Glazing contractors set heavy façade panes with a site crane, often far from a mains socket. They need a battery-powered vacuum lifter that hangs under the crane hook, grips a pane lying flat, raises it upright and turns it in its own plane while the operator stands clear.

We are an integrator. We take about 20 lifters a year and fit each to one contractor's crane, panes and crew, so wearing parts must be replaceable on site, from one stock of spares for all our lifters.

The lifter works outdoors in rain, on wet and dusty glass. It hangs from a sling by a 6.5 t bow shackle (25 mm pin, 36 mm between its eyes) and charges from a 230 V, 16 A IEC 60309 lead. EN 13155 applies. If power fails, the pane must stay held and a warning must sound. No single button press may release a pane.

| Need | Target or limit |
|---|---|
| Large panes | up to 3000 kg and 40 mm thick, from 5.0 × 2.1 m |
| Small panes | up to 1500 kg, from 2.1 × 2.1 m, converted on site |
| Length over which a large pane is supported | at least 3.5 m |
| Lifter's own mass | at most 850 kg |
| Depth from the glass face to the lifter's front, pane upright | at most 450 mm |
| Tilt | 0 to 90°, 3°/s on average |
| Turning in plane | endless, 3.5°/s, pane centre up to 50 mm off the axis |
| Holding force after any one vacuum circuit fails | 2 × the need at every angle, friction 0.5 |
| Holding time after power failure | at least 5 min |
| Work per charge | 12 panes |
| Works cost | at most €25,000 |

The designer's answer:

### 1. The worst angle for the grip is 63°, not upright
At tilt θ the pads must resist W·cosθ pulling the pane off, and clamp it with W·sinθ/0.5 against sliding. The sum peaks at 63°, at 2.24 W = 2.24 × 29.4 = 65.8 kN. A 390 mm pad seals at 189 mm radius, so at 0.7 bar it holds π × 0.189² × 70,000 = 7.86 kN.

| Pads, circuits | Left after one fails | Factor |
|---|---|---|
| 20, four | 15 | 1.79 |
| 24, three | 16 | 1.91 |
| 24, four | 18 | 2.15 |

I take 24 pads in four interleaved circuits. Each has its own 1.44 l reserve tank, check valve, sensor and gauge.

### 2. One frame for long and short panes
A fixed 4.4 m frame cannot take a 2.1 m pane. The body therefore carries 12 pads within 1840 × 1830 mm, and two extensions carry six each, for 4400 × 1830 mm. Each extension slides 330 mm into the body beams and is held by one 15.9 mm pin. Self-closing couplings let its hoses come off.

The spine is four 82.55 mm box beams in two pairs. The 76.2 mm gap takes the 70 mm vacuum union on the turning axis. One large box would have to be cut open there, where bending is greatest. At the hub's edge the pane's load on one side gives 12.1 kN m, or 3.0 kN m a beam: 3.0 × 10⁶ / 31,500 = 95 MPa in S355.

An aluminium frame would be lighter, but steel meets the mass limit, so the cost aim decides for stock steel sections.

### 3. Sinking the tilt hinge into the slewing ring
The hinge axis lies 190 mm from the glass, inside the ring's 370 mm bore. The hinge lugs clear the hub plate by 3.7 mm.

- With the axis here, the upright lifter is 190 + 202 = 392 mm deep. The tilt needs (3000 × 0.21 + 460 × 0.10) × 9.81 = 6.6 kN m, taking the frame at about 460 kg.
- With the 44 mm lug eyes above the head plate, the axis moves out by 68 mm. Depth becomes 460 mm and torque about 8.9 kN m. Both are too much.

### 4. Two cylinders outside the column
Two 50 mm cylinders stand beside the column and leave its middle free for batteries and tanks. Their lever is shortest upright, at 130 mm: 2 × 1963 mm² × 16 MPa × 0.1296 m = 8.1 kN m at 160 bar. A single cylinder would need a bore of about 64 mm and would stand in the cabinet.

A 2.4 l/min pack pushes the rods out by their 300 mm stroke in 29.5 s. Unchecked it would draw them back in 19 s, at 4.8°/s, so a flow regulator in the pack holds lowering to 2.4 × 19/30 = 1.5 l/min, or 30 s. A counterbalance valve on each barrel holds the load.

At the 200 bar relief setting the cylinders push 78.5 kN. With 35 kN hanging below the hinge, each of the two 40 mm pins carries 57 kN. A pane 50 mm off centre sideways adds 1.47 / 0.22 = 7 kN to one of them, so they are sized for 64 kN. Bronze bushes see about 64,000 / (40 × 42) = 38 MPa.

### 5. Endless turning with only air across the joint
Pump, valves and batteries stay in the column, so the only lines across the turning joint are the four passages of a vacuum union, with no slip rings. Two 350 W gearmotors drive 13-tooth pinions on the 138-tooth ring. The ratio is 12 × 40 × 138/13 = 5095, and 3000 rpm gives 3.5°/s.

Together they give 2.2 kN m. A pane 50 mm off centre needs 3000 × 9.81 × 0.05 = 1.5 kN m, which leaves 0.7 for ring friction. The worms may not lock themselves, so each motor has a spring brake.

### 6. Pads that all find the glass and share it
A light spring lets each pad rise 12 mm, so uneven pads seat under the lifter's weight. In lifting, the stem's nut bears on a 185 N/mm die spring inside the arm. It gives 1226 / 185 = 6.6 mm at the mean load and so shares out a stiff pane. Ribs crossed by channels support the glass and keep the pad's whole face open to the port.

### 7. Hanging from the crane
Sling load is (3000 + 703) × 9.81 = 36.3 kN. The 25.4 mm link reaches back from two M20 bolts, and the rear one carries 36.3 × 120/64 = 68 kN. Plain shanks cross both shear planes: 68,000 / 628 = 108 MPa. Ribs brace the hook cheeks against a sling leaning 10° sideways.

### 8. Power failure and false release
Unpowered valves stay on grip. An 18 V backup battery keeps the warning alive, and the sounder sounds unless a running controller silences it. Venting needs both buttons, or both radio release relays, besides the controller. A stop cuts both drives but leaves the vacuum on.

### Hoses, cables and bought units
- Vacuum hoses and motor cables cross the tilt joint close to its axis, where their length hardly changes. Oil hoses run behind the column.
- The longer pad hoses are strapped to arms and beams, and those of the extensions pass the cross bars in rubber grommets.
- Bought: slewing ring, gearmotors, cylinders, power pack, pump, union, valves, filters, 35 Ah batteries, charger, radio, gauges, shackle, 2 m sling and fasteners. One stock of these, of the pads and of the hinge blocks serves every lifter.

### Making 20 a year
- **Frames and column:** sawn box section and laser-cut plate, welded. At this volume no casting pattern pays. The long frames are galvanised and the column is powder coated.
- **Ring seats and sockets:** the seats are milled after welding, and the sockets broached after welding and zinc, which would spoil them. The hub's seat is milled on the spine before the arms are welded on, while the frame is still narrow, so it is masked in the zinc bath. Welding the arms and the bath's heat may still warp it: its flatness must be measured afterwards against the ring maker's limit, and the seat skimmed again if it is over, with a portable facing machine, since the frame is then too wide for the mill's table.
- **Head:** the ring's pilot and both gearbox bores are cut in one set-up, which fixes the pinions' backlash.
- **Tilt lugs:** once they are welded to the sill, their eyes are bored in line and their backs milled in the same set-up, since these backs stop the head.
- **Pins and pinions:** tilt and cylinder pins turned from 42CrMo4; pinions hobbed from 16MnCr5 and case-hardened.
- **Pads:** 480 a year justify a mould. EPDM is vulcanised onto laser-cut aluminium discs.
- **Manifolds and valve blocks:** milled from aluminium bar.

### Assembly and service
1. Bolt the ring to the body frame, then the finished head to the ring.
2. Fill the cabinet, lower the column onto the head, and fit the tilt pins and cylinders.
3. Set both rod eyes so that the pistons bottom together at 90°, and lock them.
4. Fit the union from below, then manifolds, extensions, arms and pads. Level the pads with their nuts.
5. Hang the door, fit link and shackle, then test for leaks and under proof load.

Batteries lift out through the door. The union must come out before a tilt pin can.

### Check against the brief
- **Large panes:** 24 pads at 125 kg each, tilt torque 8.1 against 6.6 kN m, pads within 4400 × 1830 mm. Met; proof load to be tested.
- **Small panes:** 12 pads at 125 kg, within 1840 × 1830 mm. Met.
- **Supported length:** 4010 mm between outer pad centres. Met.
- **Mass:** 703 kg. Met.
- **Depth:** 392 mm. Met.
- **Tilt:** 90° at the hinge; at the pack's rated flow, 3.05°/s on average in raising and, through the flow regulator, 3.0°/s in lowering. Met there, but missed against the plumb line: a full pane hangs about 8.5° short of vertical, because the lifter swings under its shackle. Holding it plumb takes 36.3 kN × 0.17 m / 2.2 m = 2.8 kN at the lower edge, too much for tag lines. The upper edge hangs 2.1 × sin 8.5° = 0.31 m nearer the façade, so it must rest there while a hand winch draws the lower one in. Will the buyer accept this?
- **Turning:** endless, 3.5°/s, 75 mm off centre before ring friction. At 50 mm, 0.7 kN m is left for that, against about 0.3 by the usual formula for ball rings. Met.
- **Holding with one circuit lost:** 2.15 at 63°, summed over the pads that are left. Met only as that sum; the share of the most loaded pad, and a pane 50 mm off the axis, are to be tested. With a circuit lost the pads' centre can lie 97 mm off, and 114 mm in the 12-pad body; there even a centred pane loads the outermost pad about two tenths above the mean, 2.15 / 1.2 = 1.8, and 50 mm more about three tenths: 2.15 / 1.3 = 1.65, both missed. With 24 pads the outermost bears about 1.12 and 1.18 times the mean, which leaves 1.9 and 1.8, missed too. Grouping and vacuum must be worked out anew, for 24 and 12 pads. With two lost it falls to 1.43.
- **Five minutes without power:** to be tested.
- **Release and warning:** provided in the circuit; to be tested.
- **Twelve panes:** about 1.8 Ah each, or 22 of 35 Ah. Lowering through the flow regulator drives spare oil over the relief valve and adds up to 50 A × 30 s = 0.4 Ah each, which makes 27 Ah. To be tested.
- **Spares on site:** pads, valves and batteries come off with hand tools. Met for these. Loose hinge bushes and pinions would need a workshop, so we stock hinge blocks with bushes pressed in and gearboxes with pinions on. The pinions, 63.2 mm over their teeth, pass the head's 70 mm bores; the door must be open for this, since the gearboxes reach 3.5 mm under it. A hinge block, once its pin is out, lifts the 66 mm that frees it from the head with 330 − 305 = 25 mm left below the sill. Met for these too; missed for the slewing ring, which needs a workshop. May the ring stay workshop work?
- **Shackle and charging lead:** a 27 mm eye in a 25.4 mm link, and a 16 A inlet. Met.
- **EN 13155, rain and dust:** to be assessed and tested.
- **Cost:** not costed; parts and hours must be priced against the €25,000 before release. Stock steel, laser-cut plate and catalogue drives serve it.

Two trade-offs remain. Upright, the turning beams pass 21 mm behind the hook link, and one degree of extra tilt uses that up (1160 × tan 1° = 20 mm), so the cylinders are set on each machine. Should a rod eye be set wrong, the backs of the four tilt lugs catch the head plate at 90.5°: they stand 25.3 mm from the hinge axis, 181 × tan 0.5° = 1.6 mm clear of the upright plate. At 28 mm they would catch it only at 91.3°, after the beams had met the link. They bear 78.5 × 0.13 = 10.2 kN m, which is 10.2 / 0.181 = 56 kN, or 14 kN a lug, straight into the sill. The upright frame also reaches up to 1.2 m above the shackle as it turns, and a long pane reaches further, so each lifter comes with a 4 t sling long enough to keep the hook block clear of both. A 5.0 × 2.1 m pane needs over 2.71 + 0.05 − 1.16 = 1.6 m, and for it we supply 2 m; for a contractor with longer panes a second one is joined to it by a shackle of the same kind, which lets half their diagonal grow by 2 m and keeps to one stock.

The new grouping of the pads, with its vacuum, is not in the model that follows. Release waits for it, for the costing, for the buyer's two answers and for the tests.

design.py (build123d, millimetres) builds the pieces and their assembly, and ends with product, the parts list, where each made piece names the folder of its shop programs. Its other words: bodies: what moves as one, the first standing still; joins: how the copies of a body hold; joints: a tree, each at 0 in the pose drawn; loops: pins that close a linkage; couples: gears, screws, belts and cables; springs: their two ends; cables: drawn only; order: each copy with the way it comes from, and how far; show: about six seconds of the product at work; stands: false if it is held, hung or bolted down; mounted: what a wall, door or bench holds; carries: the load of its use; yearly: how many are made in a year; spec: the ratings, loads, sizes and flows of such a product; drives: what moves each axis; tools: tool points with their payload. Part 1 of 4:

FILE: design.py
"""Battery vacuum lifter for glass, 3000 kg: hydraulic tilt, endless electric slew, 24 pads in the narrow layout."""

import math

from build123d import *


# Stock plate and sheet
T2, T3, T5, T6, T10, T13, T16, T19, T25 = 2.28, 3.04, 4.76, 6.35, 9.53, 12.7, 15.88, 19.05, 25.4
PITCH = {3: 0.5, 4: 0.7, 5: 0.8, 6: 1, 8: 1.25, 10: 1.5, 12: 1.75, 16: 2, 20: 2.5}
CLEAR = {3: 3.4, 4: 4.5, 5: 5.5, 6: 6.6, 8: 9, 10: 11, 12: 13.5, 20: 21}
CLINCH = {4: (5.4, 7.9), 5: (6.4, 8.7)}  # hole and body of a self-clinching nut
G14, G14_PITCH, G14_CORE = 13.157, 1.337, 11.8  # ISO 228 G1/4
G18, G18_PITCH, G18_CORE = 9.728, 0.907, 8.8  # ISO 228 G1/8
LEAD = 0.8  # chamfer at the mouth of each fitted bore
SIDES = (1, -1)

# Pads
PAD_D, DISC_D, DISC_T, DISC_Z = 390, 350, T16, 7
DISC_TOP = DISC_Z + DISC_T
PORT_R = 110
ROW_1, ROW_2, ROW_3, ROW_4 = 265, 725, 1430, 2005
PAD_IN, PAD_MID, PAD_SPARE, PAD_OUT = 300, 505, 600, 720
STEM_D, STEM_HOLE, STEM_L, STEM_NUT_THREAD_L, NUT_HOLE = 16, 17, 101, 30, 34  # the play in these holes lets a pad swivel 3 degrees
STEM_THREAD, STEM_PITCH, STEM_THREAD_L, STEM_RELIEF_D, STEM_RELIEF_L = 12, 1.25, 15.5, 10.2, 2
STEM_SOCKET, STEM_SOCKET_L, STEM_PILOT, STEM_PILOT_L = 8, 7, 8.1, 10
COLLAR_D, PAD_RISE = 24, 12  # the collar ends the rise
SPRING_D, SPRING_WIRE, SPRING_FREE, SPRING_COILS = 32, 3.5, 38, 3  # 19 N/mm: the lifter's weight sinks them 10 mm, so every pad finds the glass
# A die spring in the arm carries each pad and shares out the pane: 185 N/mm, 6.6 mm down at the rated load
LOAD_SPRING_D, LOAD_SPRING_BORE, LOAD_SPRING_FREE, LOAD_SPRING_L, PAD_WASHER_D, PAD_WASHER_T = 31, 17, 38, 37.4, 30, 3

# Pad frame
FRAME_Z = 88
BEAM, BEAM_WALL, BEAM_R, BEAM_L = 82.55, 4.3, 8.6, 1700
GAP, SPACER_X, SPACER_L = 76.2, 530, 275
TUBE_WALL, TUBE_R = 4, 8
INNER_Y = (GAP + BEAM) / 2
OUTER_Y = INNER_Y + BEAM
BEAM_YS = (-OUTER_Y, -INNER_Y, INNER_Y, OUTER_Y)
BEAM_TOP, BEAM_BOTTOM, SPINE = FRAME_Z + BEAM / 2, FRAME_Z - BEAM / 2, OUTER_Y + BEAM / 2
EXT, EXT_FROM, EXT_TO = 73.025, 520, 2090
EXT_SIDE = OUTER_Y + EXT / 2
SOCKET, SOCKET_L, EXT_LEAD, EXT_LEAD_ANGLE = 74.2, 340, 2.5, 15  # the sockets are sized after welding and the spigots tapered
CROSS_BAR_XS, CROSS_BAR_W, CROSS_BAR_H, HOSE_WINDOW, GROMMET_T = (BEAM_L / 2, 1190), 210, 24.5, (38, 14), 1.2
ARM, ARM_END, ARM_CROSS_HOLE = 60.325, 752, 680
SHOE_W, SHOE_LEG, SHOE_R, SHOE_PLAY = 88.9, 80, 6.35, 0.4
DRAIN_D, DRAIN_AT = 11, 18  # lets the zinc bath out of the arms
BODY_ARM_Y = SPINE + T5
ROW_PLATE_W, FLANGE_W, SEAT_H, ARM_BOLT_X, ARM_BOLT_Z = 150, 130, 62, 47, 17
FLANGE_H = EXT + 2 * T5
EXT_ARM_Y = EXT_SIDE + T13 + T10
TONGUE_L = 100
LOCK_X, LOCK_D, LOCK_HOLE, LOCK_HEAD_D, LOCK_HEAD_H, LOCK_TAIL, CLIP_WIRE = 575, 15.875, 17, 25, 5, 20, 3
LOCK_NOSE, LOCK_NOSE_ANGLE = 10, 15
LOCK_L = 2 * SPINE + LOCK_TAIL
SPRING_L, ARM_FLOOR = FRAME_Z - ARM / 2 - DISC_TOP, FRAME_Z - ARM / 2 + TUBE_WALL
STRAP_W, STRAP_T, ARM_STRAP_Y, BEAM_STRAPS = 22, 2, 475, ((1170, OUTER_Y), (1800, OUTER_Y), (1560, INNER_Y))

# Manifolds under the beams
MANIFOLD_X, MANIFOLD_W, MANIFOLD_L, MANIFOLD_T, MANIFOLD_PITCH = 340, 44.45, 80, 25.4, 22
GALLERY_X, MANIFOLD_SCREW_X, MANIFOLD_SCREW_Y = 28, 8, 24
HOSE_Z = BEAM_BOTTOM - MANIFOLD_T / 2
LANE_Z, CROSS_Z, HOSE_APART = 39.5, 23, 11  # hoses run along close under the beams, and cross them lower down
FITTING_L, COUPLING_L, ELBOW_H, ELBOW_L = 22, 40, 13, 26

# Slewing ring and pinions
MODULE, RING_TEETH, PINION_TEETH, PINION_SHIFT, BACKLASH, ROOT_FILLET = 4, 138, 13, 0.4, 0.3, 1.5
HUB_D, HUB_BORE = 556, 62
HUB_SEAT, HEAD_SEAT, HEAD_SEAT_D, PILOT_PLAY, PILOT_LEAD = 2, 3, 470.4, 0.1, 0.5  # both seats are milled after welding, each round a pilot for its ring
HUB_WELL_D, HUB_WELL = 330, 6  # room for the tilt lugs
WELL_DRAIN_X = 150  # rain runs out of the well between the inner beams
RING_Z, RING_H, RING_STEP, RING_BORE, RACE_D, BALL_D = BEAM_TOP + T19 - HUB_SEAT, 40, 5, 370, 456, 20
OUTER_PCD, INNER_PCD, RING_SCREWS, RING_PHASE, RING_CBORE = 506, 416, 12, 25, 16
PINION_ANGLE, PINION_BORE, PINION_RECESS_D, PINION_RECESS, KEY_W, KEY_H, KEY_L = 37, 25, 34, 8, 8, 7, 40
PINION_GAP = 3  # the teeth pass over the rim of the hub plate
PINION_H = RING_H - PINION_GAP
KEYWAY_TO, PINION_HUB_D, PINION_HUB_H, HUB_FILLET = 15.8, 42, 16, 0.8  # DIN 6885
PINION_TOP = PINION_H + PINION_HUB_H
PINION_R = MODULE * ((RING_TEETH + PINION_TEETH) / 2 + PINION_SHIFT)
PINION_X, PINION_Y = PINION_R * math.sin(math.radians(PINION_ANGLE)), -PINION_R * math.cos(math.radians(PINION_ANGLE))
PINION_Z = RING_Z + PINION_GAP
GUARD_R, GUARD_H, GUARD_ANGLE, GUARD_GAP, GUARD_SCREW_R, GUARD_SCREW_ANGLE = 52, 44, 228, 4, 66, 80

# Head
HEAD_Z = RING_Z + RING_H + RING_STEP - HEAD_SEAT
HEAD_TOP = HEAD_Z + T25
HEAD_R, HEAD_X, HEAD_FRONT, GEAR_PAD_IN, GEAR_PAD_OUT, GEAR_PAD_Y = 232, 392, -210, 112, 258, -346
HEAD_EYE, HEAD_EYE_D, HEAD_SLOPE = (-425, -15), 40, 33
HOIST_HOLES = [(372, 8), (-360, 38)]  # M12 for eyebolts that lower the head onto the ring; screws close them afterwards
TILT_Z, HINGE_X, TILT_PIN_D = 190, 110, 40
BLOCK_W, BLOCK_R, BLOCK_NECK, BLOCK_END, BLOCK_EAR, BLOCK_CROWN, BLOCK_SCREW_YS = 38.1, 42, 48, 126, 22, 52, (-112, -86, 86, 112)
BLOCK_SEAT = HEAD_TOP - TILT_Z
BUSH_D, BUSH_L, BUSH_FLANGE_D, BUSH_FLANGE_T, BUSH_PRESS, PIN_PLAY = 48, 18, 60, 3, 0.08, 0.08
BUSH_BORE = TILT_PIN_D + 0.06  # closes to size when the bush is pressed in
LUG_GAP = BLOCK_W + 2 * BUSH_FLANGE_T + 1.2
WINDOW_X, WINDOW_Y, NECK_PLAY = 153, 80, 0.5
GEARBOX_W, GEARBOX_SPIGOT, WORM_OFFSET, GEARBOX_SCREWS = 87, 70, 50, [(x, y) for x in (-48, 48) for y in (42, -76)]
FLANGE_PCD, FLANGE_HOLE, FLANGE_HOLE_L, SEAL_D, END_WASHER_D = 85, 6.8, 10, 62, 34
GEAR_Z, SPIGOT_BORE = HEAD_TOP + GEARBOX_W / 2, GEARBOX_SPIGOT + 0.04
MOTOR_D, MOTOR_FROM, MOTOR_TO, WORM_RATIO, STAGE_RATIO = 112, 165, 345, 40, 12
UNION_D, UNION_SHAFT, UNION_FLATS, UNION_FOOT, UNION_TOP, UNION_PORT = 70, 56, 48, 44, 221, 10
UNION_LEVELS, UNION_SCREWS = (56, 73, 90, 107), [(x, y) for x in (-50, 50) for y in (-22, 22)]
TORQUE_SCREWS = [(x, 122) for x in (-37, 0, 37)]
MOTOR_CABLE_X, CLIP_Y, CLIP_REACH = 51, -125, 14

# Tilt cylinders
CYL_X, CYL_D, CYL_BORE, ROD_D, CYL_PIN_D, EYE_D, EYE_W, EYE_PLAY = 330, 60, 50, 30, 25, 50, 56, 1
CYL_TOP, CYL_FOOT = (-128, 865), (-172, 320)
CYL_CLOSED = math.dist(CYL_TOP, CYL_FOOT)
CYL_STROKE = math.dist(CYL_TOP, (TILT_Z - CYL_FOOT[1], TILT_Z + CYL_FOOT[0])) - CYL_CLOSED
CYL_LEAN = math.degrees(math.atan2(CYL_TOP[0] - CYL_FOOT[0], CYL_TOP[1] - CYL_FOOT[1]))
BARREL_L, PISTON_H, PISTON_FROM = 470, 45, 50
ROD_BOSS, ROD_NUT_AF, ROD_NUT_H, ROD_ADJUST = 46, 36, 12, 6  # the rod's eye is screwed on with M24 x 1.5 and held by a lock nut
FORK_IN, FORK_OUT = CYL_X - EYE_W / 2 - EYE_PLAY, CYL_X + EYE_W / 2 + EYE_PLAY
EAR_R, EAR_BASE = 34, 150
CHEEK_R, CHEEK_H, WEB_FROM = 32, 112, 36
GROOVE_W, GROOVE_DEEP, PIN_TAIL, KEEPER_L, KEEPER_W, KEEPER_PITCH, KEEPER_LIP = 5, 3.5, 7, 50, 24, 30, 14
TILT_PIN_L, CYL_PIN_L = LUG_GAP + 2 * T16 + 1, FORK_OUT - FORK_IN + 2 * T13 + 1

# Column
COL_X, COL_BACK, COL_DEEP, COL_FOOT, COL_TOP, COL_R = 282, -40, 127, 330, 1300, 9
COL_FRONT, COL_Y = COL_BACK - COL_DEEP, COL_BACK - COL_DEEP / 2
POST_W, POST_WALL, SILL_H, LINTEL_H, CROSS_WALL = 38.1, 4.76, 76.2, 82.55, 6.35
ROOM_X, ROOM_FLOOR, ROOM_TOP = COL_X - POST_W, COL_FOOT + SILL_H, COL_TOP - LINTEL_H
WALL_Y = COL_BACK - COL_R
LUG_R, LUG_BACK, LUG_TAIL, HOOK_TAIL, TAIL_TIP = 44, -25.3, 395, 1234, 6  # lugs and hook cheeks reach round to the backs of sill and lintel; the lugs' backs stop the head plate at 90.5 degrees
HORN_FOOT, HORN_TOP, HORN_BACK, HORN_HOLE = 335, 625, 40, (14, 600)
HOOK_Z, HOOK_YS, HOOK_FRONT, HOOK_TOP, HOOK_CHIN = 1336, (-48, -112, -176), -202, 1370, 1268
SHACKLE_AT, SHACKLE_PIN, LINK_HOLE, LINK_R, HOOK_EDGE = (8, 1350), 25, 27, 36, 26
RIB_Y, RIB_H, RIB_END = -80, 48, 265
HOOK_IN, HOOK_BOLT, HOOK_BOLT_L, HOOK_BOLT_SHANK = T25 / 2 + 0.4, 20, 90, 44  # the bolts' plain shanks carry the link in shear
HOOK_OUT = HOOK_IN + T16
SILL_HOLE, SLEEVE_D, SLEEVE_WALL, LEAD_D = 50, 20, 2.5, 5
OIL_Y, OIL_ZS, OIL_CLIP_XS, OIL_HOLE = -22, (972, 998), (-152, 24), 24  # the oil hoses run behind the column
RADIO_LEAD, BEACON_LEAD, STOP_LEAD = (-66, 1072), (-66, 1200), (-120, 1200)
RADIO_AT, RADIO_OFFSET, RADIO_FLANGE_Z, BEACON_X, BEACON_Y, BEACON_Z, BEACON_FLANGE_Z = (-92, 1052), 38, 1132, 335, -85, 1280, 1250
INLET_AT = (-200, -125)

# Door and instruments
DOOR_W, DOOR_TOP, DOOR_DEEP, DOOR_T, DOOR_R = 560, 1240, 25, 1.9, 2
DOOR_Y, DOOR_H = COL_FRONT - DOOR_DEEP, DOOR_TOP - COL_FOOT
DOOR_AXIS, DOOR_HINGE_X, DOOR_HINGE_W, DOOR_HINGE_PITCH = (COL_FRONT - 8, DOOR_TOP + 8), 205, 66, 40
HINGE_UP, HINGE_DOWN = 24, 30
LATCH_Z, LATCH_D, LATCH_SLOT, LATCH_PITCH = 368, 44, (13, 36), 32
STAY_DOOR, STAY_POST, STAY_W, STAY_T, STAY_L, STAY_PIN, STAY_PLAY = (-178, 1048), (-178, 600), 16, 8, 330, 8, 0.2
DOOR_OPEN = 90
RIM_X, RIM_ZS, RIM_T, RIM_H, RIM_R = 250.5, (392.5, 1230.5), 3, 17.462, 12  # a rim round the opening sinks 2.4 mm into the door's seal
SEAL_W, SEAL_T, GASKET_T, GASKET_GRIP, GASKET_LAND = 10, 8, 4, 1, 10
GAUGES, GAUGE_D, GAUGE_BEZEL = [(-46, 855), (-46, 758), (46, 758), (46, 855)], 63, 82
DISPLAY_Z, DISPLAY, DISPLAY_BODY, DISPLAY_SCREWS = 652, (130, 90), (100, 70), [(x, z) for x in (-57, 57) for z in (-30, 30)]
BUTTONS, BUTTON_D, BUTTON_BEZEL = [(-31, 585), (31, 585)], 19, 26
PANEL_Y, PANEL_W, PANEL_FOOT, PANEL_TOP, TAB_W, TAB_TOP = -183, 204, 568, 891, 88, 600  # the batteries come out beside the tab
PILLARS, PILLAR_AF = [(x, z) for x in (-88, 88) for z in (668, 807)], 12.7
PILLAR_L = WALL_Y - PANEL_Y

# Inside the cabinet
TANK_XS, TANK_Z, TANK_H, CAP_W, CAP_DEEP = (-196, -108, -20, 68), 886, 290, 86, 88  # 1.44 l each, of the beams' section
TANK_Y = WALL_Y - CAP_DEEP / 2
CAP_ZS = (TANK_Z + T13 / 2, TANK_Z + TANK_H - T13 / 2)
CHECK_H = 26
VBLOCK_Z, VBLOCK_W, VBLOCK_T, VBLOCK_H = 680, 44.45, 25.4, 102
VALVE_AT, VALVE_PORTS, SENSOR_AT, GAUGE_AT, VALVE_SCREW_X = 71, (78, 64), 40, 22, 16
VBLOCK_SCREWS = [(-15, 94), (15, 8)]
FILTER_HEAD, FILTER_INLET, FILTER_MOUTH, BOWL_AT, BOWL_D, BOWL_L = 24, 36, 40, 6, 32, 42
BATTERY, BATTERY_X, TERMINAL_X, TERMINAL_Y, POLE_H = (195, 130, 165), 143, 70, -135, 10
BATTERY_Z = ROOM_FLOOR + T2
TRAY_H, TRAY_LIP, BATTERY_PLAY, CLAMP_W, CLAMP_UP, CLAMP_DOWN, CLAMP_PITCH, CLAMP_SCREW, CLAMP_SLOT = 28, 14, 1, 50, 38, 30, 26, 26, 10
WALL_CABLE_X, WALL_CLIP_Z = 17, 505
CLAMP_Z = BATTERY_Z + BATTERY[2]
PACK_X, PACK_Z, PACK_MOUNTS, PACK_PORTS = 181, 810, [(-42, -16), (42, 16)], [(-42, 14), (-14, -14), (14, 14), (42, -14)]
PUMP_Y, PUMP_Z, PUMP_SCREW_ZS = -115, 1166, (1049, 1196)
ISOLATOR_AT, ISOLATOR_BOSS, ISOLATOR_PITCH, SOUNDER_AT, EARTH_AT = (-152, 835), 40, 56, (-64, 835), (-152, 1197)
VENTS, VENT_D = [(24, 630), (146, 1184)], 40  # air for the batteries and the driver
PLATE_XS, PLATE_ZS, MAINS_CLIP = (-239, 111), (878, 1182), (24, 1145)
PLATE_BACK = WALL_Y - CAP_DEEP
PLATE_Y = PLATE_BACK - T2
BOARD, BOARD_T, BOARD_R, BOARD_AT, BOARD_INSET, STANDOFF_L = (170, 100), 1.6, 3, (-5, 965), 5, 12
BOARD_HOLES = [(a * (BOARD[0] / 2 - BOARD_INSET), b * (BOARD[1] / 2 - BOARD_INSET)) for a in SIDES for b in SIDES]
LOWER_PLUGS = {"V1": -68, "S1": -55, "V2": -42, "S2": -29, "SOUNDER": -16, "PANEL": -3, "RELEASE": 9, "V3": 20, "S3": 33, "V4": 46, "S4": 59}
UPPER_PLUGS = {"SUPPLY": -68, "COIL": -55, "DRIVER": -39, "STOP": -24, "RADIO": -5, "BEACON": 13, "PACK": 30, "BACKUP": 46, "PUMP": 62}
# Switchgear on the electrics plate: middle, size, and its two screws from the middle
SWITCHGEAR = {"Fuse": ((-220, 950), (28, 76, 18), (0, 43)), "Contactor": ((-155, 975), (54, 60, 42), (0, -37)), "Negative bar": ((-107, 946), (20, 64, 16), (0, 38)),
              "Slew driver": ((-135, 1100), (100, 56, 36), (56, 0)), "Charger": ((28, 1096), (140, 58, 38), (76, 0)), "Backup battery": ((-122, 1156), (104, 30, 22), (58, 0))}
STUDS, STUD_Y = {"Fuse": [(-220, 922), (-220, 978)], "Contactor": [(-170, 1015), (-140, 1015)], "Negative bar": [(-107, 925), (-107, 967)]}, -165
FINS, FIN_PITCH, FIN_T, FIN_H, GEAR_LUG_T = 14, 7, 2, 11, 3.5


# ---- Shared features

def facing(at, way, x=None):
    """A place whose z points the given way."""
    return Plane(at, x_dir=x, z_dir=way).location


def upright(x, y=0.0, z=0.0):
    """The place of a plate that stands across x, its underside at x."""
    return facing((x, y, z), (1, 0, 0), (0, 1, 0))


def frontal(x, y, z):
    """The place of a piece that faces the front."""
    return facing((x, y, z), (0, -1, 0), (1, 0, 0))


def circle_of(d, count, start=0.0):
    return [(d / 2 * math.cos(a), d / 2 * math.sin(a)) for a in (math.radians(start + 360 * k / count) for k in range(count))]


def rounded_outline(corners):
    """A sketch through corners (x, y) or (x, y, radius)."""
    with BuildSketch() as sketch:
        with BuildLine():
            Polyline(*[c[:2] for c in corners], close=True)
        make_face()
        for x, y, r in (c for c in corners if len(c) == 3):
            fillet(sketch.vertices().sort_by_distance((x, y, 0))[0], r)
    face = sketch.face()
    return face if face.normal_at().Z > 0 else -face


def tangent_point(centre, r, point, hand):
    """Where a line from point touches the circle, on its left (1) or right (-1) as seen from the centre."""
    a = math.atan2(point[1] - centre[1], point[0] - centre[0]) + hand * math.acos(r / math.dist(centre, point))
    return centre[0] + r * math.cos(a), centre[1] + r * math.sin(a)


def eye_outline(r, corners):
    """A round eye about the origin that runs out into the corners, listed anticlockwise."""
    with BuildSketch() as sketch:
        add(rounded_outline([(0, 0), tangent_point((0, 0), r, corners[0][:2], -1), *corners, tangent_point((0, 0), r, corners[-1][:2], 1)]))
        Circle(r)
    return sketch.sketch


def box_section(w, h, wall, r, plane):
    with BuildSketch(plane) as sketch:
        RectangleRounded(w, h, r)
        RectangleRounded(w - 2 * wall, h - 2 * wall, r - wall, mode=Mode.SUBTRACT)
    return sketch.sketch


def half_section(points):
    """A profile of (radius, z) points, to revolve about z."""
    return Plane.XZ * rounded_outline(points)


def bent_section(line, t, r):
    """The section of a strip whose middle runs through the (x, z) points, with inside radius r."""
    ways = [(Vector(*b) - Vector(*a)).normalized() for a, b in zip(line, line[1:])]
    turns = [0, *(a.cross(b).Z for a, b in zip(ways, ways[1:])), 0]
    sums = [ways[0], *(a + b for a, b in zip(ways, ways[1:])), ways[-1]]
    edge = lambda s: [(p[0] - s * w.Y * t / 2, p[1] + s * w.X * t / 2, *([r if s * turn > 0 else r + t] if turn else [])) for p, w, turn in zip(line, sums, turns)]
    return Plane.XZ * rounded_outline(edge(-1) + edge(1)[::-1])


def gear_section(teeth, shift=0.0):
    """Involute teeth of 20 degrees, with one tooth on +x."""
    pitch, alpha = MODULE * teeth / 2, math.radians(20)
    base, root, tip = pitch * math.cos(alpha), pitch + MODULE * (shift - 1.25), pitch + MODULE * (shift + 1)
    involute = lambda r: math.tan(a := math.acos(min(base / r, 1))) - a
    half = lambda r: (math.pi * MODULE / 2 + 2 * shift * MODULE * math.tan(alpha) - BACKLASH) / (2 * pitch) + involute(pitch) - involute(r)
    at = lambda r, a: Vector(r * math.cos(a), r * math.sin(a))
    low, step, edges = max(base, root), 2 * math.pi / teeth, []
    radii = [low + (tip - low) * (k / 5) ** 1.5 for k in range(6)]
    for a in (k * step for k in range(teeth)):
        for s in SIDES:
            edges.append(Edge.make_spline([at(r, a + s * half(r)) for r in radii]))
            if root < base:
                edges.append(Edge.make_line(at(root, a + s * half(low)), at(low, a + s * half(low))))
        edges.append(Edge.make_three_point_arc(at(tip, a - half(tip)), at(tip, a), at(tip, a + half(tip))))
        edges.append(Edge.make_three_point_arc(at(root, a + half(low)), at(root, a + step / 2), at(root, a + step - half(low))))
    face = Face(Wire.combine(edges)[0])
    return face if face.normal_at().Z > 0 else -face


def holes(spots, d, plane=Plane.XY, depth=None):
    """Holes of the piece in hand: right through, or from the plane inward to depth."""
    with Locations(*[plane.location * Pos(*s) for s in spots]):
        Hole(d / 2, depth) if depth is None else Cylinder(d / 2, depth, align=(Align.CENTER, Align.CENTER, Align.MAX), mode=Mode.SUBTRACT)


def fitted_bore(d, z0, z1, at=(0, 0)):
    """A bore along z, with a lead-in at both ends."""
    r = d / 2
    revolve(Pos(*at) * half_section([(0, z0), (r + LEAD, z0), (r, z0 + LEAD), (r, z1 - LEAD), (r + LEAD, z1), (0, z1)]), Axis((*at, 0), (0, 0, 1)), mode=Mode.SUBTRACT)


def ring_seat(pilot, outside, face, deep):
    """A flat ring, sunk into the face at that z round a pilot with its lead-in."""
    r, lead = pilot / 2, math.copysign(PILOT_LEAD, deep)
    revolve(half_section([(r - PILOT_LEAD, face), (r, face + lead), (r, face + deep), (outside / 2, face + deep), (outside / 2, face)]), Axis.Z, mode=Mode.SUBTRACT)


def blind_holes(ports):
    """Drilled holes with their points: (at, along, d, depth) and, if tapped, (thread, pitch, length)."""
    for at, along, d, depth, *tap in ports:
        mouth = [(tap[0][0] / 2, 0), (tap[0][0] / 2, tap[0][2]), (d / 2, tap[0][2])] if tap else [(d / 2, 0)]
        plane = Plane(at, z_dir=along)
        revolve(plane * half_section([(0, 0), *mouth, (d / 2, depth), (0, depth + 0.3 * d)]), Axis(at, along), mode=Mode.SUBTRACT)


def rod(d, start, end, mode=Mode.ADD):
    """A round bar of the piece in hand, from one point to another."""
    with Locations(facing(start, Vector(end) - Vector(start))):
        Cylinder(d / 2, math.dist(start, end), align=(Align.CENTER, Align.CENTER, Align.MIN), mode=mode)


def slab(w, h, z0, z1, r, at=(0, 0), mode=Mode.ADD):
    """A block of the piece in hand, with round upright corners."""
    with BuildSketch(Plane.XY.offset(z0)) as sketch:
        with Locations(at):
            RectangleRounded(w, h, r)
    extrude(sketch.sketch, z1 - z0, mode=mode)


def hexagon(af, z0, z1, mode=Mode.ADD):
    with BuildSketch(Plane.XY.offset(z0)) as sketch:
        RegularPolygon(af / 2, 6, major_radius=False)
    extrude(sketch.sketch, z1 - z0, mode=mode)


def shifted(spots, origin):
    return [(x - origin[0], y - origin[1]) for x, y in spots]


def pair(middle, dx, dy=0):
    return [(middle[0] + s * dx, middle[1] + s * dy) for s in SIDES]


# ---- Pad frame

def make_body_beam():
    with BuildPart() as beam:
        extrude(box_section(BEAM, BEAM, BEAM_WALL, BEAM_R, Plane.YZ), BEAM_L / 2, both=True)
        for s in SIDES:
            with BuildSketch(Plane.YZ.offset(s * BEAM_L / 2)):
                RectangleRounded(SOCKET, SOCKET, BEAM_R - BEAM_WALL)
            extrude(amount=-s * SOCKET_L, mode=Mode.SUBTRACT)
        holes(pair((0, 0), LOCK_X), LOCK_HOLE, Plane.XZ)
        holes([(s * (MANIFOLD_X + MANIFOLD_SCREW_X), t * MANIFOLD_SCREW_Y) for s in SIDES for t in SIDES], 4, -Plane.XY.offset(-BEAM / 2), 2 * BEAM_WALL)  # M4
    return beam.part


def make_beam_spacer():
    with BuildPart() as spacer:
        extrude(box_section(GAP, GAP, TUBE_WALL, TUBE_R, Plane.YZ), SPACER_L)
        holes([(LOCK_X - SPACER_X, 0)], LOCK_HOLE, Plane.XZ)
    return spacer.part


OUTER_SCREWS = circle_of(OUTER_PCD, RING_SCREWS, RING_PHASE)
HUB_PILOT, HEAD_PILOT = RACE_D + 1 - PILOT_PLAY, RING_BORE - PILOT_PLAY


def make_hub_plate():
    with BuildPart() as plate:
        with BuildSketch():
            Circle(HUB_D / 2)
            with Locations(*[(s * ROW_1, t * SPINE) for s in SIDES for t in SIDES]):
                RectangleRounded(SHOE_W + 2, 2 * SHOE_LEG + 2, 2, mode=Mode.SUBTRACT)  # room for the shoes
            Circle(HUB_BORE / 2, mode=Mode.SUBTRACT)
        extrude(amount=T19)
        ring_seat(HUB_PILOT, HUB_D + 2, T19, -HUB_SEAT)
        holes([(0, 0)], HUB_WELL_D, Plane.XY.offset(T19), HUB_WELL)
        holes(pair((0, 0), WELL_DRAIN_X), DRAIN_D)
        holes(OUTER_SCREWS, 12)
        holes(UNION_SCREWS, 8)
    return plate.part


SHOE_HALF = BEAM / 2 + SHOE_PLAY + T5 / 2
SHOE_LINE = [(-SHOE_LEG, -SHOE_HALF), (T5 / 2, -SHOE_HALF), (T5 / 2, SHOE_HALF), (-SHOE_LEG, SHOE_HALF)]


def make_arm_shoe():
    with BuildPart() as shoe:
        extrude(bent_section(SHOE_LINE, T5, SHOE_R), SHOE_W / 2, both=True)
    return shoe.part


def arm(root, stations, spare=(), cross_hole=False):
    with BuildPart() as tube:
        extrude(box_section(ARM, ARM, TUBE_WALL, TUBE_R, Plane.YZ), ARM_END - root)
        holes([(y - root, 0) for y in (*stations, *spare)], STEM_HOLE)
        holes([(y - root, 0) for y in stations], NUT_HOLE, Plane.XY.offset(ARM / 2), 2 * TUBE_WALL)
        holes([(DRAIN_AT, 0)], DRAIN_D, -Plane.XY.offset(-ARM / 2), 2 * TUBE_WALL)
        if cross_hole:
            holes([(ARM_CROSS_HOLE - root, 0)], CLEAR[10], Plane.XZ)
    return tube.part


def make_single_arm():
    return arm(BODY_ARM_Y, [PAD_MID])


def make_double_arm():
    return arm(BODY_ARM_Y, [PAD_IN, PAD_OUT])


def make_extension_arm():
    return arm(EXT_ARM_Y, [PAD_IN, PAD_OUT], [PAD_SPARE], cross_hole=True)


def make_end_arm():
    return arm(EXT_ARM_Y, [PAD_OUT], [PAD_IN, PAD_SPARE], cross_hole=True)


def make_extension_beam():
    taper = rounded_outline([(0, EXT / 2 - EXT_LEAD), (EXT_LEAD / math.tan(math.radians(EXT_LEAD_ANGLE)), EXT / 2), (0, EXT / 2)])
    with BuildPart() as beam:
        extrude(box_section(EXT, EXT, TUBE_WALL, TUBE_R, Plane.YZ), EXT_TO - EXT_FROM)
        for k in range(4):
            extrude(Rot(90 * k, 0, 0) * taper, EXT / 2, both=True, mode=Mode.SUBTRACT)
        holes([(LOCK_X - EXT_FROM, 0)], LOCK_HOLE, Plane.XZ)
    return beam.part


HOSE_WINDOWS = pair((0, LANE_Z - FRAME_Z + EXT / 2), INNER_Y)


def make_cross_bar():
    """Two under each extension carry its hoses; the inner one stops it at the sockets' mouths, with the lock holes in line."""
    with BuildPart() as bar:
        extrude(rounded_outline([(CROSS_BAR_W / 2, 0), (-CROSS_BAR_W / 2, 0), (-CROSS_BAR_W / 2, -CROSS_BAR_H, 8), (CROSS_BAR_W / 2, -CROSS_BAR_H, 8)]), T5)
        with BuildSketch():
            with Locations(*HOSE_WINDOWS):
                SlotOverall(*HOSE_WINDOW)
        extrude(amount=T5, mode=Mode.SUBTRACT)
    return bar.part


def make_row_plate():
    with BuildPart() as plate:
        slab(ROW_PLATE_W, 2 * EXT_SIDE, 0, T5, 4)
    return plate.part


ARM_BOLTS = [(s * ARM_BOLT_X, t * ARM_BOLT_Z) for s in SIDES for t in SIDES]


def make_arm_seat():
    with BuildPart() as seat:
        slab(FLANGE_W, SEAT_H, 0, T13, 4)
        holes(ARM_BOLTS, 10)
    return seat.part


def make_arm_flange():
    with BuildPart() as flange:
        slab(FLANGE_W, FLANGE_H, 0, T10, 4)
        holes(ARM_BOLTS, CLEAR[10])
    return flange.part


def make_arm_tongue():
    with BuildPart() as tongue:
        slab(SHOE_W, TONGUE_L, 0, T5, 4)
    return tongue.part


CLIP_AT, LOCK_TIP_R = 2 * SPINE + 5, LOCK_D / 2 - LOCK_NOSE * math.tan(math.radians(LOCK_NOSE_ANGLE))


def make_lock_pin():
    with BuildPart() as pin:
        revolve(half_section([(0, -LOCK_HEAD_H), (LOCK_HEAD_D / 2, -LOCK_HEAD_H), (LOCK_HEAD_D / 2, 0), (LOCK_D / 2, 0), (LOCK_D / 2, LOCK_L - LOCK_NOSE), (LOCK_TIP_R, LOCK_L), (0, LOCK_L)]), Axis.Z)
        holes([(0, CLIP_AT)], CLIP_WIRE + 0.2, Plane.YZ)
    return pin.part


# ---- Pads

def make_pad_disc():
    with BuildPart() as disc:
        rod(DISC_D, (0, 0, 0), (0, 0, DISC_T))
        holes([(0, 0)], STEM_THREAD)
        holes([(PORT_R, 0)], G14)
    return disc.part


# The lip seals first, and the vacuum draws the glass onto seven ribs. Channels cross them all, so the whole face stays open to the port
RUBBER_FACE, RUBBER_PORT, LIP_H, LIP_ROOT, LIP_R = 3.5, 8, 1.5, 178, 189
RIBS, RIB_FIRST, RIB_PITCH, RIB_W, RIB_FLANK, RIB_CLEAR, CHANNELS, CHANNEL_W = 7, 32, 22, 8, 2.5, 1, 6, 10
RUBBER_PROFILE = [(0, RUBBER_FACE), (LIP_ROOT - 6, RUBBER_FACE), (LIP_ROOT - 4, RUBBER_FACE + 1), (LIP_ROOT, RUBBER_FACE + 1), (LIP_R, 0), (PAD_D / 2, 0), (PAD_D / 2, LIP_H),
                  (185, 10, 8), (180, DISC_TOP - 2), (DISC_D / 2, DISC_TOP - 2), (DISC_D / 2, DISC_Z), (0, DISC_Z)]


def make_pad_rubber():
    wedge = lambda middle, low, high: [(middle - high / 2, RUBBER_FACE), (middle - low / 2, RIB_CLEAR), (middle + low / 2, RIB_CLEAR), (middle + high / 2, RUBBER_FACE)]
    with BuildPart() as rubber:
        for k in range(RIBS):
            revolve(half_section(wedge(RIB_FIRST + k * RIB_PITCH, RIB_W, RIB_W + 2 * RIB_FLANK)), Axis.Z)
        for k in range(CHANNELS // 2):
            extrude(Rot(0, 0, 360 * k / CHANNELS) * (Plane.YZ * rounded_outline(wedge(0, CHANNEL_W + 2, CHANNEL_W))), LIP_ROOT, both=True, mode=Mode.SUBTRACT)
        revolve(half_section(RUBBER_PROFILE), Axis.Z)
        holes([(PORT_R, 0)], RUBBER_PORT)
    return rubber.part


COLLAR_H = SPRING_L - PAD_RISE
STEM_PROFILE = [(STEM_THREAD / 2 - 1.2, -STEM_THREAD_L), (STEM_THREAD / 2, 1.2 - STEM_THREAD_L), (STEM_THREAD / 2, -STEM_RELIEF_L), (STEM_RELIEF_D / 2, -STEM_RELIEF_L), (STEM_RELIEF_D / 2, 0),
                (COLLAR_D / 2 - 0.3, 0), (COLLAR_D / 2, 0.3), (COLLAR_D / 2, COLLAR_H), (STEM_D / 2, COLLAR_H), (STEM_D / 2, STEM_L - 1.5), (STEM_D / 2 - 1.5, STEM_L)]


def make_pad_stem():
    with BuildPart() as stem:
        revolve(half_section([(0, -STEM_THREAD_L), *STEM_PROFILE, (0, STEM_L)]), Axis.Z)
        blind_holes([((0, 0, STEM_L), (0, 0, -1), STEM_PILOT, STEM_PILOT_L)])
        hexagon(STEM_SOCKET, STEM_L - STEM_SOCKET_L, STEM_L, Mode.SUBTRACT)
    return stem.part


def make_pad_spring():
    with BuildPart() as spring:
        rod(SPRING_D, (0, 0, 0), (0, 0, SPRING_L))
        holes([(0, 0)], SPRING_D - 2 * SPRING_WIRE)
    return spring.part


G14_TAP, G18_TAP = (G14, G14_PITCH, 9.5), (G18, G18_PITCH, 7)
MANIFOLD_PORTS = [((GALLERY_X, MANIFOLD_L / 2, 0), (0, -1, 0), 9, MANIFOLD_L / 2 + MANIFOLD_PITCH + 7, (10, 1, 8.5)),
                  ((0, 0, 0), (1, 0, 0), G14_CORE, GALLERY_X - 4, G14_TAP),
                  *[((MANIFOLD_W, k * MANIFOLD_PITCH, 0), (-1, 0, 0), G14_CORE, MANIFOLD_W - GALLERY_X, G14_TAP) for k in (-1, 0, 1)]]


def make_manifold():
    with BuildPart() as block:
        Box(MANIFOLD_W, MANIFOLD_L, MANIFOLD_T, align=(Align.MIN, Align.CENTER, Align.CENTER))
        blind_holes(MANIFOLD_PORTS)
        holes(pair((MANIFOLD_SCREW_X, 0), 0, MANIFOLD_SCREW_Y), CLEAR[4])
    return block.part


# ---- Head

def gearbox_screws(side):
    return [(side * PINION_X + x, PINION_Y + y) for x, y in GEARBOX_SCREWS]


GUARD_SCREWS = [(GUARD_SCREW_R * math.cos(a), s * GUARD_SCREW_R * math.sin(a)) for a in [math.radians(GUARD_SCREW_ANGLE)] for s in SIDES]
GUARDS = [Pos(s * PINION_X, PINION_Y, HEAD_Z - GUARD_H) * Rot(0, 0, s * PINION_ANGLE - 90) for s in SIDES]
GUARD_MOUNTS = [tuple((place * Pos(*spot)).position)[:2] for place in GUARDS for spot in GUARD_SCREWS]


def make_head_plate():
    slope = lambda x: (x, (HEAD_R - abs(x) * math.sin(math.radians(HEAD_SLOPE))) / math.cos(math.radians(HEAD_SLOPE)))
    shoulder, left, tongue_in, tongue_out = slope(HEAD_X), slope(-300), HINGE_X - BLOCK_W / 2, HINGE_X + BLOCK_W / 2
    pad = lambda s: [(s * GEAR_PAD_IN, -HEAD_R, 10), (s * GEAR_PAD_IN, GEAR_PAD_Y, 15), (s * GEAR_PAD_OUT, GEAR_PAD_Y, 15), (s * GEAR_PAD_OUT, HEAD_FRONT, 12), (s * HEAD_X, HEAD_FRONT, 15)]
    notch = lambda s, t: [(s * tongue_in, t * WINDOW_Y), (s * tongue_in, t * (BLOCK_NECK + NECK_PLAY)), (s * tongue_out, t * (BLOCK_NECK + NECK_PLAY)), (s * tongue_out, t * WINDOW_Y), (s * WINDOW_X, t * WINDOW_Y, 4)]
    with BuildPart() as plate:
        with BuildSketch():
            add(rounded_outline([*pad(1), (*shoulder, 30), (*slope(0), HEAD_R), (*left, 60),
                                 (HEAD_EYE[0] - 85, HEAD_EYE[1] + 18, 42), (-HEAD_X, -115, 30), *pad(-1)[::-1]]))
            add(rounded_outline(notch(1, -1) + notch(1, 1)[::-1] + notch(-1, 1) + notch(-1, -1)[::-1]), mode=Mode.SUBTRACT)
        extrude(amount=T25)
        ring_seat(HEAD_PILOT, HEAD_SEAT_D, 0, HEAD_SEAT)
        holes([HEAD_EYE], HEAD_EYE_D)
        for spot in pair((0, PINION_Y), PINION_X):
            fitted_bore(SPIGOT_BORE, 0, T25, spot)
        holes(circle_of(INNER_PCD, RING_SCREWS), CLEAR[12])
        holes([(s * HINGE_X, y) for s in SIDES for y in BLOCK_SCREW_YS] + HOIST_HOLES, 12)
        holes(gearbox_screws(1) + gearbox_screws(-1), 8)
        holes(TORQUE_SCREWS, 6)
        holes(GUARD_MOUNTS + pair((0, CLIP_Y), MOTOR_CABLE_X - CLIP_REACH), 5)
    return plate.part


def keeper_screws(pin_d, way):
    """Where the two screws of a pin's keeper stand, above (1) or below (-1) the pin."""
    return pair((0, way * (pin_d / 2 - GROOVE_DEEP + 0.2 + KEEPER_LIP)), KEEPER_PITCH / 2)


def make_head_ear():
    foot = HEAD_TOP - CYL_FOOT[1]
    with BuildPart() as ear:
        extrude(eye_outline(EAR_R, [(-EAR_R, foot), (EAR_BASE, foot), (EAR_BASE, foot + 14, 6)]), T13)
        fitted_bore(CYL_PIN_D, 0, T13)
        holes(keeper_screws(CYL_PIN_D, -1), 6)
    return ear.part


def make_pinion_guard():
    with BuildPart() as guard:
        revolve(half_section([(GUARD_R, 0), (GUARD_R + T6, 0), (GUARD_R + T6, GUARD_H), (GUARD_R, GUARD_H)]), Axis.Z, GUARD_ANGLE)
    return guard.part


def make_guard_floor():
    with BuildPart() as floor:
        with BuildSketch():
            Circle(GUARD_R + T6)
            with Locations(*GUARD_SCREWS):
                Circle(11)
            with Locations((-PINION_R, 0)):
                Circle(HUB_D / 2 + GUARD_GAP, mode=Mode.SUBTRACT)
        extrude(amount=T2)
        holes(GUARD_SCREWS, CLEAR[5])
    return floor.part


BLOCK_OUTLINE = [(-BLOCK_END, BLOCK_SEAT), (-BLOCK_NECK, BLOCK_SEAT), (-BLOCK_NECK, -BLOCK_R, 40), (BLOCK_NECK, -BLOCK_R, 40), (BLOCK_NECK, BLOCK_SEAT), (BLOCK_END, BLOCK_SEAT),
                 (BLOCK_END, BLOCK_SEAT + BLOCK_EAR, 3), (70, BLOCK_SEAT + BLOCK_EAR, 12), (30, BLOCK_CROWN, 30), (-30, BLOCK_CROWN, 30), (-70, BLOCK_SEAT + BLOCK_EAR, 12), (-BLOCK_END, BLOCK_SEAT + BLOCK_EAR, 3)]
BLOCK_RELIEF, GREASE_WAY = 10, [((0, BLOCK_CROWN, 0), (0, -1, 0), 5, BLOCK_CROWN - BUSH_D / 2 + 2, (6, 1, 8))]  # grease enters between the bushes


def make_hinge_block():
    with BuildPart() as block:
        extrude(rounded_outline(BLOCK_OUTLINE), BLOCK_W / 2, both=True)
        holes(pair((0, BLOCK_SEAT), BLOCK_NECK), BLOCK_RELIEF)
        fitted_bore(BUSH_D, -BLOCK_W / 2, BLOCK_W / 2)
        holes([(y, 0) for y in BLOCK_SCREW_YS], CLEAR[12], Plane.XZ)
        blind_holes(GREASE_WAY)
    return block.part


BUSH_PROFILE = [(BUSH_BORE / 2, 0.5 - BUSH_L), (BUSH_BORE / 2 + 0.5, -BUSH_L), ((BUSH_D + BUSH_PRESS) / 2 - 0.5, -BUSH_L), ((BUSH_D + BUSH_PRESS) / 2, 0.5 - BUSH_L), ((BUSH_D + BUSH_PRESS) / 2, 0),
                (BUSH_FLANGE_D / 2, 0), (BUSH_FLANGE_D / 2, BUSH_FLANGE_T), (BUSH_BORE / 2 + 0.5, BUSH_FLANGE_T), (BUSH_BORE / 2, BUSH_FLANGE_T - 0.5)]


def make_tilt_bush():
    with BuildPart() as bush:
        revolve(half_section(BUSH_PROFILE), Axis.Z)
    return bush.part


def kept_pin(d, length):
    """A pin with a groove for its keeper; z = 0 is the face of the lug."""
    r = (d - PIN_PLAY) / 2
    with BuildPart() as pin:
        revolve(half_section([(0, -length), (r - 1, -length), (r, 1 - length), (r, -0.1), (d / 2 - GROOVE_DEEP, -0.1), (d / 2 - GROOVE_DEEP, GROOVE_W - 0.1), (r, GROOVE_W - 0.1),
                              (r, GROOVE_W + PIN_TAIL - 1), (r - 1, GROOVE_W + PIN_TAIL), (0, GROOVE_W + PIN_TAIL)]), Axis.Z)
    return pin.part


def make_tilt_pin():
    return kept_pin(TILT_PIN_D, TILT_PIN_L)


def make_cylinder_pin():
    return kept_pin(CYL_PIN_D, CYL_PIN_L)


def make_pin_keeper():
    with BuildPart() as keeper:
        slab(KEEPER_L, KEEPER_W, 0, T5, 3, (0, KEEPER_W / 2 - KEEPER_LIP))
        holes(pair((0, 0), KEEPER_PITCH / 2), CLEAR[6])
    return keeper.part


def make_pinion():
    with BuildPart() as pinion:
        extrude(gear_section(PINION_TEETH, PINION_SHIFT), PINION_H)
        fillet(pinion.edges().filter_by(Axis.Z).sort_by_distance((0, 0, 0))[:2 * PINION_TEETH], ROOT_FILLET)
        rod(PINION_HUB_D, (0, 0, PINION_H), (0, 0, PINION_TOP))
        fitted_bore(PINION_BORE, 0, PINION_TOP)
        holes([(0, 0)], PINION_RECESS_D, -Plane.XY, PINION_RECESS)
        rims = lambda d: pinion.edges().filter_by(GeomType.CIRCLE).filter_by(lambda e: math.isclose(e.radius, d / 2)).sort_by(Axis.Z)
        fillet([rims(PINION_HUB_D)[0], rims(PINION_RECESS_D)[-1]], HUB_FILLET)
        with Locations((0, 0, PINION_RECESS)):
            Box(KEYWAY_TO, KEY_W, PINION_TOP, align=(Align.MIN, Align.CENTER, Align.MIN), mode=Mode.SUBTRACT)
    return pinion.part


def make_pinion_washer():
    with BuildPart() as washer:
        rod(PINION_RECESS_D - 2, (0, 0, 0), (0, 0, T5))
        holes([(0, 0)], CLEAR[8])
    return washer.part


def make_torque_plate():
    back = TORQUE_SCREWS[0][1] + 12
    with BuildPart() as plate:
        with BuildSketch():
            add(rounded_outline([(-40, -42, 20), (40, -42, 20), (40, 60, 20), (52, 100, 20), (52, back, 8), (-52, back, 8), (-52, 100, 20), (-40, 60, 20)]))
            RectangleRounded(UNION_FLATS + 2, UNION_SHAFT + 4, 4, mode=Mode.SUBTRACT)  # loose, so that the ring's run-out doesn't load the union
        extrude(amount=T5)
        holes(TORQUE_SCREWS, CLEAR[6])
    return plate.part


# ---- Column

def post(sleeves, taps):
    """A post with sleeved holes through both walls and tapped ones (d, side, places) in one."""
    origin = (COL_Y, COL_FOOT)
    with BuildPart() as tube:
        extrude(box_section(POST_W, COL_DEEP, POST_WALL, COL_R, Plane.XY), COL_TOP - COL_FOOT)
        holes(shifted(sleeves, origin), SLEEVE_D, Plane.YZ)
        for d, side, spots in taps:
            holes([(side * y, z) for y, z in shifted(spots, origin)], d, Plane((side * POST_W / 2, 0, 0), (0, side, 0), (side, 0, 0)), 2 * POST_WALL)
    return tube.part


RADIO_SCREWS, BEACON_SCREWS = pair((RADIO_AT[0], RADIO_FLANGE_Z), 28), pair((BEACON_Y, BEACON_FLANGE_Z), 20)
PUMP_SCREWS, STOP_SCREWS = [(PUMP_Y, z) for z in PUMP_SCREW_ZS], pair(STOP_LEAD, 0, 43)
POST_SLEEVES = {1: [RADIO_LEAD, BEACON_LEAD], -1: [STOP_LEAD]}


def make_right_post():
    return post(POST_SLEEVES[1], [(4, 1, RADIO_SCREWS + BEACON_SCREWS), (4, -1, PUMP_SCREWS)])


def make_left_post():
    return post(POST_SLEEVES[-1], [(4, -1, STOP_SCREWS)])


def make_sill():
    with BuildPart() as tube:
        extrude(box_section(COL_DEEP, SILL_H, CROSS_WALL, COL_R, Plane.YZ), ROOM_X, both=True)
        holes([(0, 0)], SILL_HOLE)
        with BuildSketch(Plane.XZ.offset(COL_DEEP / 2)):
            with Locations((0, LATCH_Z - COL_FOOT - SILL_H / 2)):
                SlotOverall(LATCH_SLOT[1], LATCH_SLOT[0], rotation=90)
        extrude(amount=-2 * CROSS_WALL, mode=Mode.SUBTRACT)
    return tube.part


HINGE_XS = [s * DOOR_HINGE_X + t * DOOR_HINGE_PITCH / 2 for s in SIDES for t in SIDES]
INLET_SCREWS = pair(INLET_AT, 34)


def make_lintel():
    with BuildPart() as tube:
        extrude(box_section(COL_DEEP, LINTEL_H, CROSS_WALL, COL_R, Plane.YZ), ROOM_X, both=True)
        holes(shifted([INLET_AT], (0, COL_Y)), SLEEVE_D)
        holes(shifted(INLET_SCREWS, (0, COL_Y)), 5, Plane.XY.offset(LINTEL_H / 2), 2 * CROSS_WALL)
        holes([(x, DOOR_AXIS[1] + HINGE_UP - ROOM_TOP - LINTEL_H / 2) for x in HINGE_XS], 5, Plane.XZ.offset(COL_DEEP / 2), 2 * CROSS_WALL)
    return tube.part


TANK_SCREWS = [(x, z) for x in TANK_XS for z in CAP_ZS]
PACK_SCREWS, OIL_PORTS = ([(PACK_X + x, PACK_Z + z) for x, z in spots] for spots in (PACK_MOUNTS, PACK_PORTS))
ISOLATOR_SCREWS = pair(ISOLATOR_AT, 0, ISOLATOR_PITCH / 2)
BLOCK_MOUNTS = [(x + dx, VBLOCK_Z + dz) for x in TANK_XS for dx, dz in VBLOCK_SCREWS]
CLAMP_SCREWS = [p for s in SIDES for p in pair((s * BATTERY_X, CLAMP_Z + CLAMP_SCREW), CLAMP_PITCH / 2)]

WALL_CLIP_SCREWS = pair((0, WALL_CLIP_Z), WALL_CABLE_X + CLIP_REACH)
OIL_CLIP_SCREWS = [(x, z - s * CLIP_REACH) for x in OIL_CLIP_XS for s, z in zip(SIDES, OIL_ZS)]


def make_back_wall():
    with BuildPart() as wall:
        Box(2 * ROOM_X, ROOM_TOP - ROOM_FLOOR, T3, align=(Align.CENTER, Align.MIN, Align.MIN))
        for d, spots in ((CLEAR[6], TANK_SCREWS + PILLARS), (CLEAR[8], PACK_SCREWS), (CLEAR[5], ISOLATOR_SCREWS + BLOCK_MOUNTS), (ISOLATOR_BOSS + 0.6, [ISOLATOR_AT]), (28.5, [SOUNDER_AT]),
                         (CLINCH[5][0], CLAMP_SCREWS + WALL_CLIP_SCREWS + OIL_CLIP_SCREWS), (OIL_HOLE, OIL_PORTS), (VENT_D + 0.5, VENTS)):
            holes(shifted(spots, (0, ROOM_FLOOR)), d)
        holes(shifted([EARTH_AT], (0, ROOM_FLOOR)), 6)  # M6 for the earth stud; the thread and the seat of its washer stay bare
    return wall.part


RIM_MID, RIM_TALL = sum(RIM_ZS) / 2, RIM_ZS[1] - RIM_ZS[0]


def hoop(w, high):
    """A band along the line of the door's rim."""
    with BuildPart() as band:
        extrude(box_section(2 * RIM_X + w, RIM_TALL + w, w, RIM_R + w / 2, Plane.XY), high)
    return band.part


def make_door_rim():
    return hoop(RIM_T, RIM_H)


def make_tilt_lug():
    top, tail = COL_FOOT - TILT_Z, LUG_TAIL - TILT_Z
    with BuildPart() as lug:
        extrude(eye_outline(LUG_R, [(LUG_BACK, 60, 30), (LUG_BACK, tail - 20, 20), (COL_BACK + TAIL_TIP, tail), (COL_BACK, tail), (COL_BACK, top, COL_R),
                                    (COL_FRONT + COL_R, top), (COL_FRONT + COL_R, top - 14, 10)]), T16)
        fitted_bore(TILT_PIN_D, 0, T16)
        holes(keeper_screws(TILT_PIN_D, 1), 6)
    return lug.part


def make_rest_horn():
    origin = (COL_BACK, HORN_FOOT)
    corners = [(-98, HORN_FOOT, 6), (-52, HORN_FOOT, 6), (-44, 405, 20), (4, 440, 20), (HORN_BACK, 560, 40), (HORN_BACK, HORN_TOP, 22), (-40, HORN_TOP, 14), (-98, 560, 10)]
    with BuildPart() as horn:
        extrude(rounded_outline([(y - origin[0], z - origin[1], r) for y, z, r in corners]), T6)
        holes(shifted([HORN_HOLE], origin), 14)
    return horn.part


def cylinder_cheek(t, kept):
    with BuildPart() as cheek:
        extrude(eye_outline(CHEEK_R, [(22, CHEEK_H, 8), (-22, CHEEK_H, 8)]), t)
        fitted_bore(CYL_PIN_D, 0, t)
        if kept:
            holes(keeper_screws(CYL_PIN_D, 1), 6)
    return cheek.part


def make_inner_cheek():
    return cylinder_cheek(T19, False)


def make_outer_cheek():
    return cylinder_cheek(T13, True)


WEB_L = FORK_OUT - COL_X - T19


def make_cheek_web():
    with BuildPart() as web:
        Box(WEB_L, CHEEK_H - WEB_FROM - 6, T19, align=(Align.MIN, Align.MIN, Align.MIN))
    return web.part


def make_hook_cheek():
    high, chin, front, lip = HOOK_TOP - COL_TOP, HOOK_CHIN - COL_TOP, HOOK_FRONT - COL_FRONT, HOOK_YS[0] + HOOK_EDGE - COL_FRONT
    tail = HOOK_TAIL - COL_TOP
    with BuildPart() as cheek:
        extrude(rounded_outline([(0, 0), (COL_DEEP, 0, COL_R), (COL_DEEP, tail), (COL_DEEP + TAIL_TIP, tail), (lip, tail + 36, 20), (lip, high, 16), (front, high, 40), (front, chin, 12), (0, chin)]), T16)
        holes(shifted([(y, HOOK_Z) for y in HOOK_YS], (COL_FRONT, COL_TOP)), CLEAR[HOOK_BOLT])
    return cheek.part


def make_hook_rib():
    with BuildPart() as rib:
        extrude(rounded_outline([(0, 0), (RIB_END - HOOK_OUT, 0), (RIB_END - HOOK_OUT, 8), (0, RIB_H)]), T10)
    return rib.part


def make_hook_link():
    """It fits in one place only, where the slewing frame passes clear of it; the cheeks' front hole takes a tag line."""
    low, high, tail = COL_TOP + 2 - SHACKLE_AT[1], HOOK_TOP + 4 - SHACKLE_AT[1], HOOK_YS[1] - LINK_R - SHACKLE_AT[0]
    with BuildPart() as link:
        extrude(eye_outline(LINK_R, [(-70, high, 30), (tail, high, 30), (tail, low, 20), (-45, low, 30)]), T25)
        holes([(0, 0)], LINK_HOLE)
        holes(shifted([(y, HOOK_Z) for y in HOOK_YS[:2]], SHACKLE_AT), CLEAR[HOOK_BOLT])
    return link.part


RADIO_LINE = [(T3 / 2, RADIO_FLANGE_Z + 12 - RADIO_AT[1]), (T3 / 2, 50), (RADIO_OFFSET - T3 / 2, 50), (RADIO_OFFSET - T3 / 2, -38)]
RADIO_W, RADIO_CASE_SCREWS, RADIO_GLAND, BRACKET_R = 90, pair((0, -8), 30), 14, 3.5


def make_radio_bracket():
    with BuildPart() as bracket:
        extrude(bent_section(RADIO_LINE, T3, BRACKET_R), RADIO_W / 2, both=True)
        holes(shifted(RADIO_SCREWS, RADIO_AT), CLEAR[4], Plane.YZ)
        holes(shifted([RADIO_LEAD], RADIO_AT), RADIO_GLAND + 2, Plane.YZ)
        holes(RADIO_CASE_SCREWS, CLEAR[5], Plane.YZ)
    return bracket.part


BEACON_LINE = [(T3 / 2, BEACON_FLANGE_Z - 12 - BEACON_Z), (T3 / 2, -T3 / 2), (BEACON_X + 36 - COL_X, -T3 / 2)]
BEACON_W, BEACON_PITCH = 66, 44


def make_beacon_bracket():
    with BuildPart() as bracket:
        extrude(bent_section(BEACON_LINE, T3, BRACKET_R), BEACON_W / 2, both=True)
        holes(shifted(BEACON_SCREWS, (BEACON_Y, BEACON_Z)), CLEAR[4], Plane.YZ)
        holes(pair((BEACON_X - COL_X, 0), 0, BEACON_PITCH / 2), CLEAR[5])
        holes([(BEACON_X - COL_X, 0)], 12)
    return bracket.part


DOOR_MID = (0, COL_FOOT + DOOR_H / 2)
DOOR_HINGE_SCREWS = [(x, DOOR_AXIS[1] - HINGE_DOWN) for x in HINGE_XS]
DOOR_BEND = DOOR_R + DOOR_T
LATCH_SCREWS, WINDOW_PLAY = pair((0, LATCH_Z), LATCH_PITCH / 2), 1.5


def make_door():
    """A pan, its face at z = 0 and its four flanges up; x is mirrored when it hangs."""
    half_w, half_h = DOOR_W / 2, DOOR_H / 2
    pan = lambda half: [(DOOR_T / 2 - half, DOOR_DEEP), (DOOR_T / 2 - half, DOOR_T / 2), (half - DOOR_T / 2, DOOR_T / 2), (half - DOOR_T / 2, DOOR_DEEP)]
    with BuildPart() as door:
        extrude(bent_section(pan(half_w), DOOR_T, DOOR_R), half_h - DOOR_BEND, both=True)
        extrude(Rot(0, 0, 90) * bent_section(pan(half_h), DOOR_T, DOOR_R), half_w - DOOR_BEND, both=True)
        for d, spots in ((GAUGE_BEZEL + 2 * WINDOW_PLAY, GAUGES), (BUTTON_BEZEL + 2 * WINDOW_PLAY, BUTTONS), (CLINCH[4][0], LATCH_SCREWS), (CLEAR[5], DOOR_HINGE_SCREWS)):
            holes(shifted(spots, DOOR_MID), d)
        with BuildSketch():
            with Locations((0, LATCH_Z - DOOR_MID[1])):
                SlotOverall(LATCH_SLOT[1], LATCH_SLOT[0], rotation=90)
        extrude(amount=DOOR_T, mode=Mode.SUBTRACT)
        slab(DISPLAY[0] + 2 * WINDOW_PLAY, DISPLAY[1] + 2 * WINDOW_PLAY, 0, DOOR_T, 9, (0, DISPLAY_Z - DOOR_MID[1]), Mode.SUBTRACT)
        holes([(STAY_DOOR[1] - DOOR_MID[1], STAY_DOOR[0] - DOOR_Y)], CLEAR[5], Plane.YZ.offset(half_w), DOOR_T)  # for the stay
    return door.part
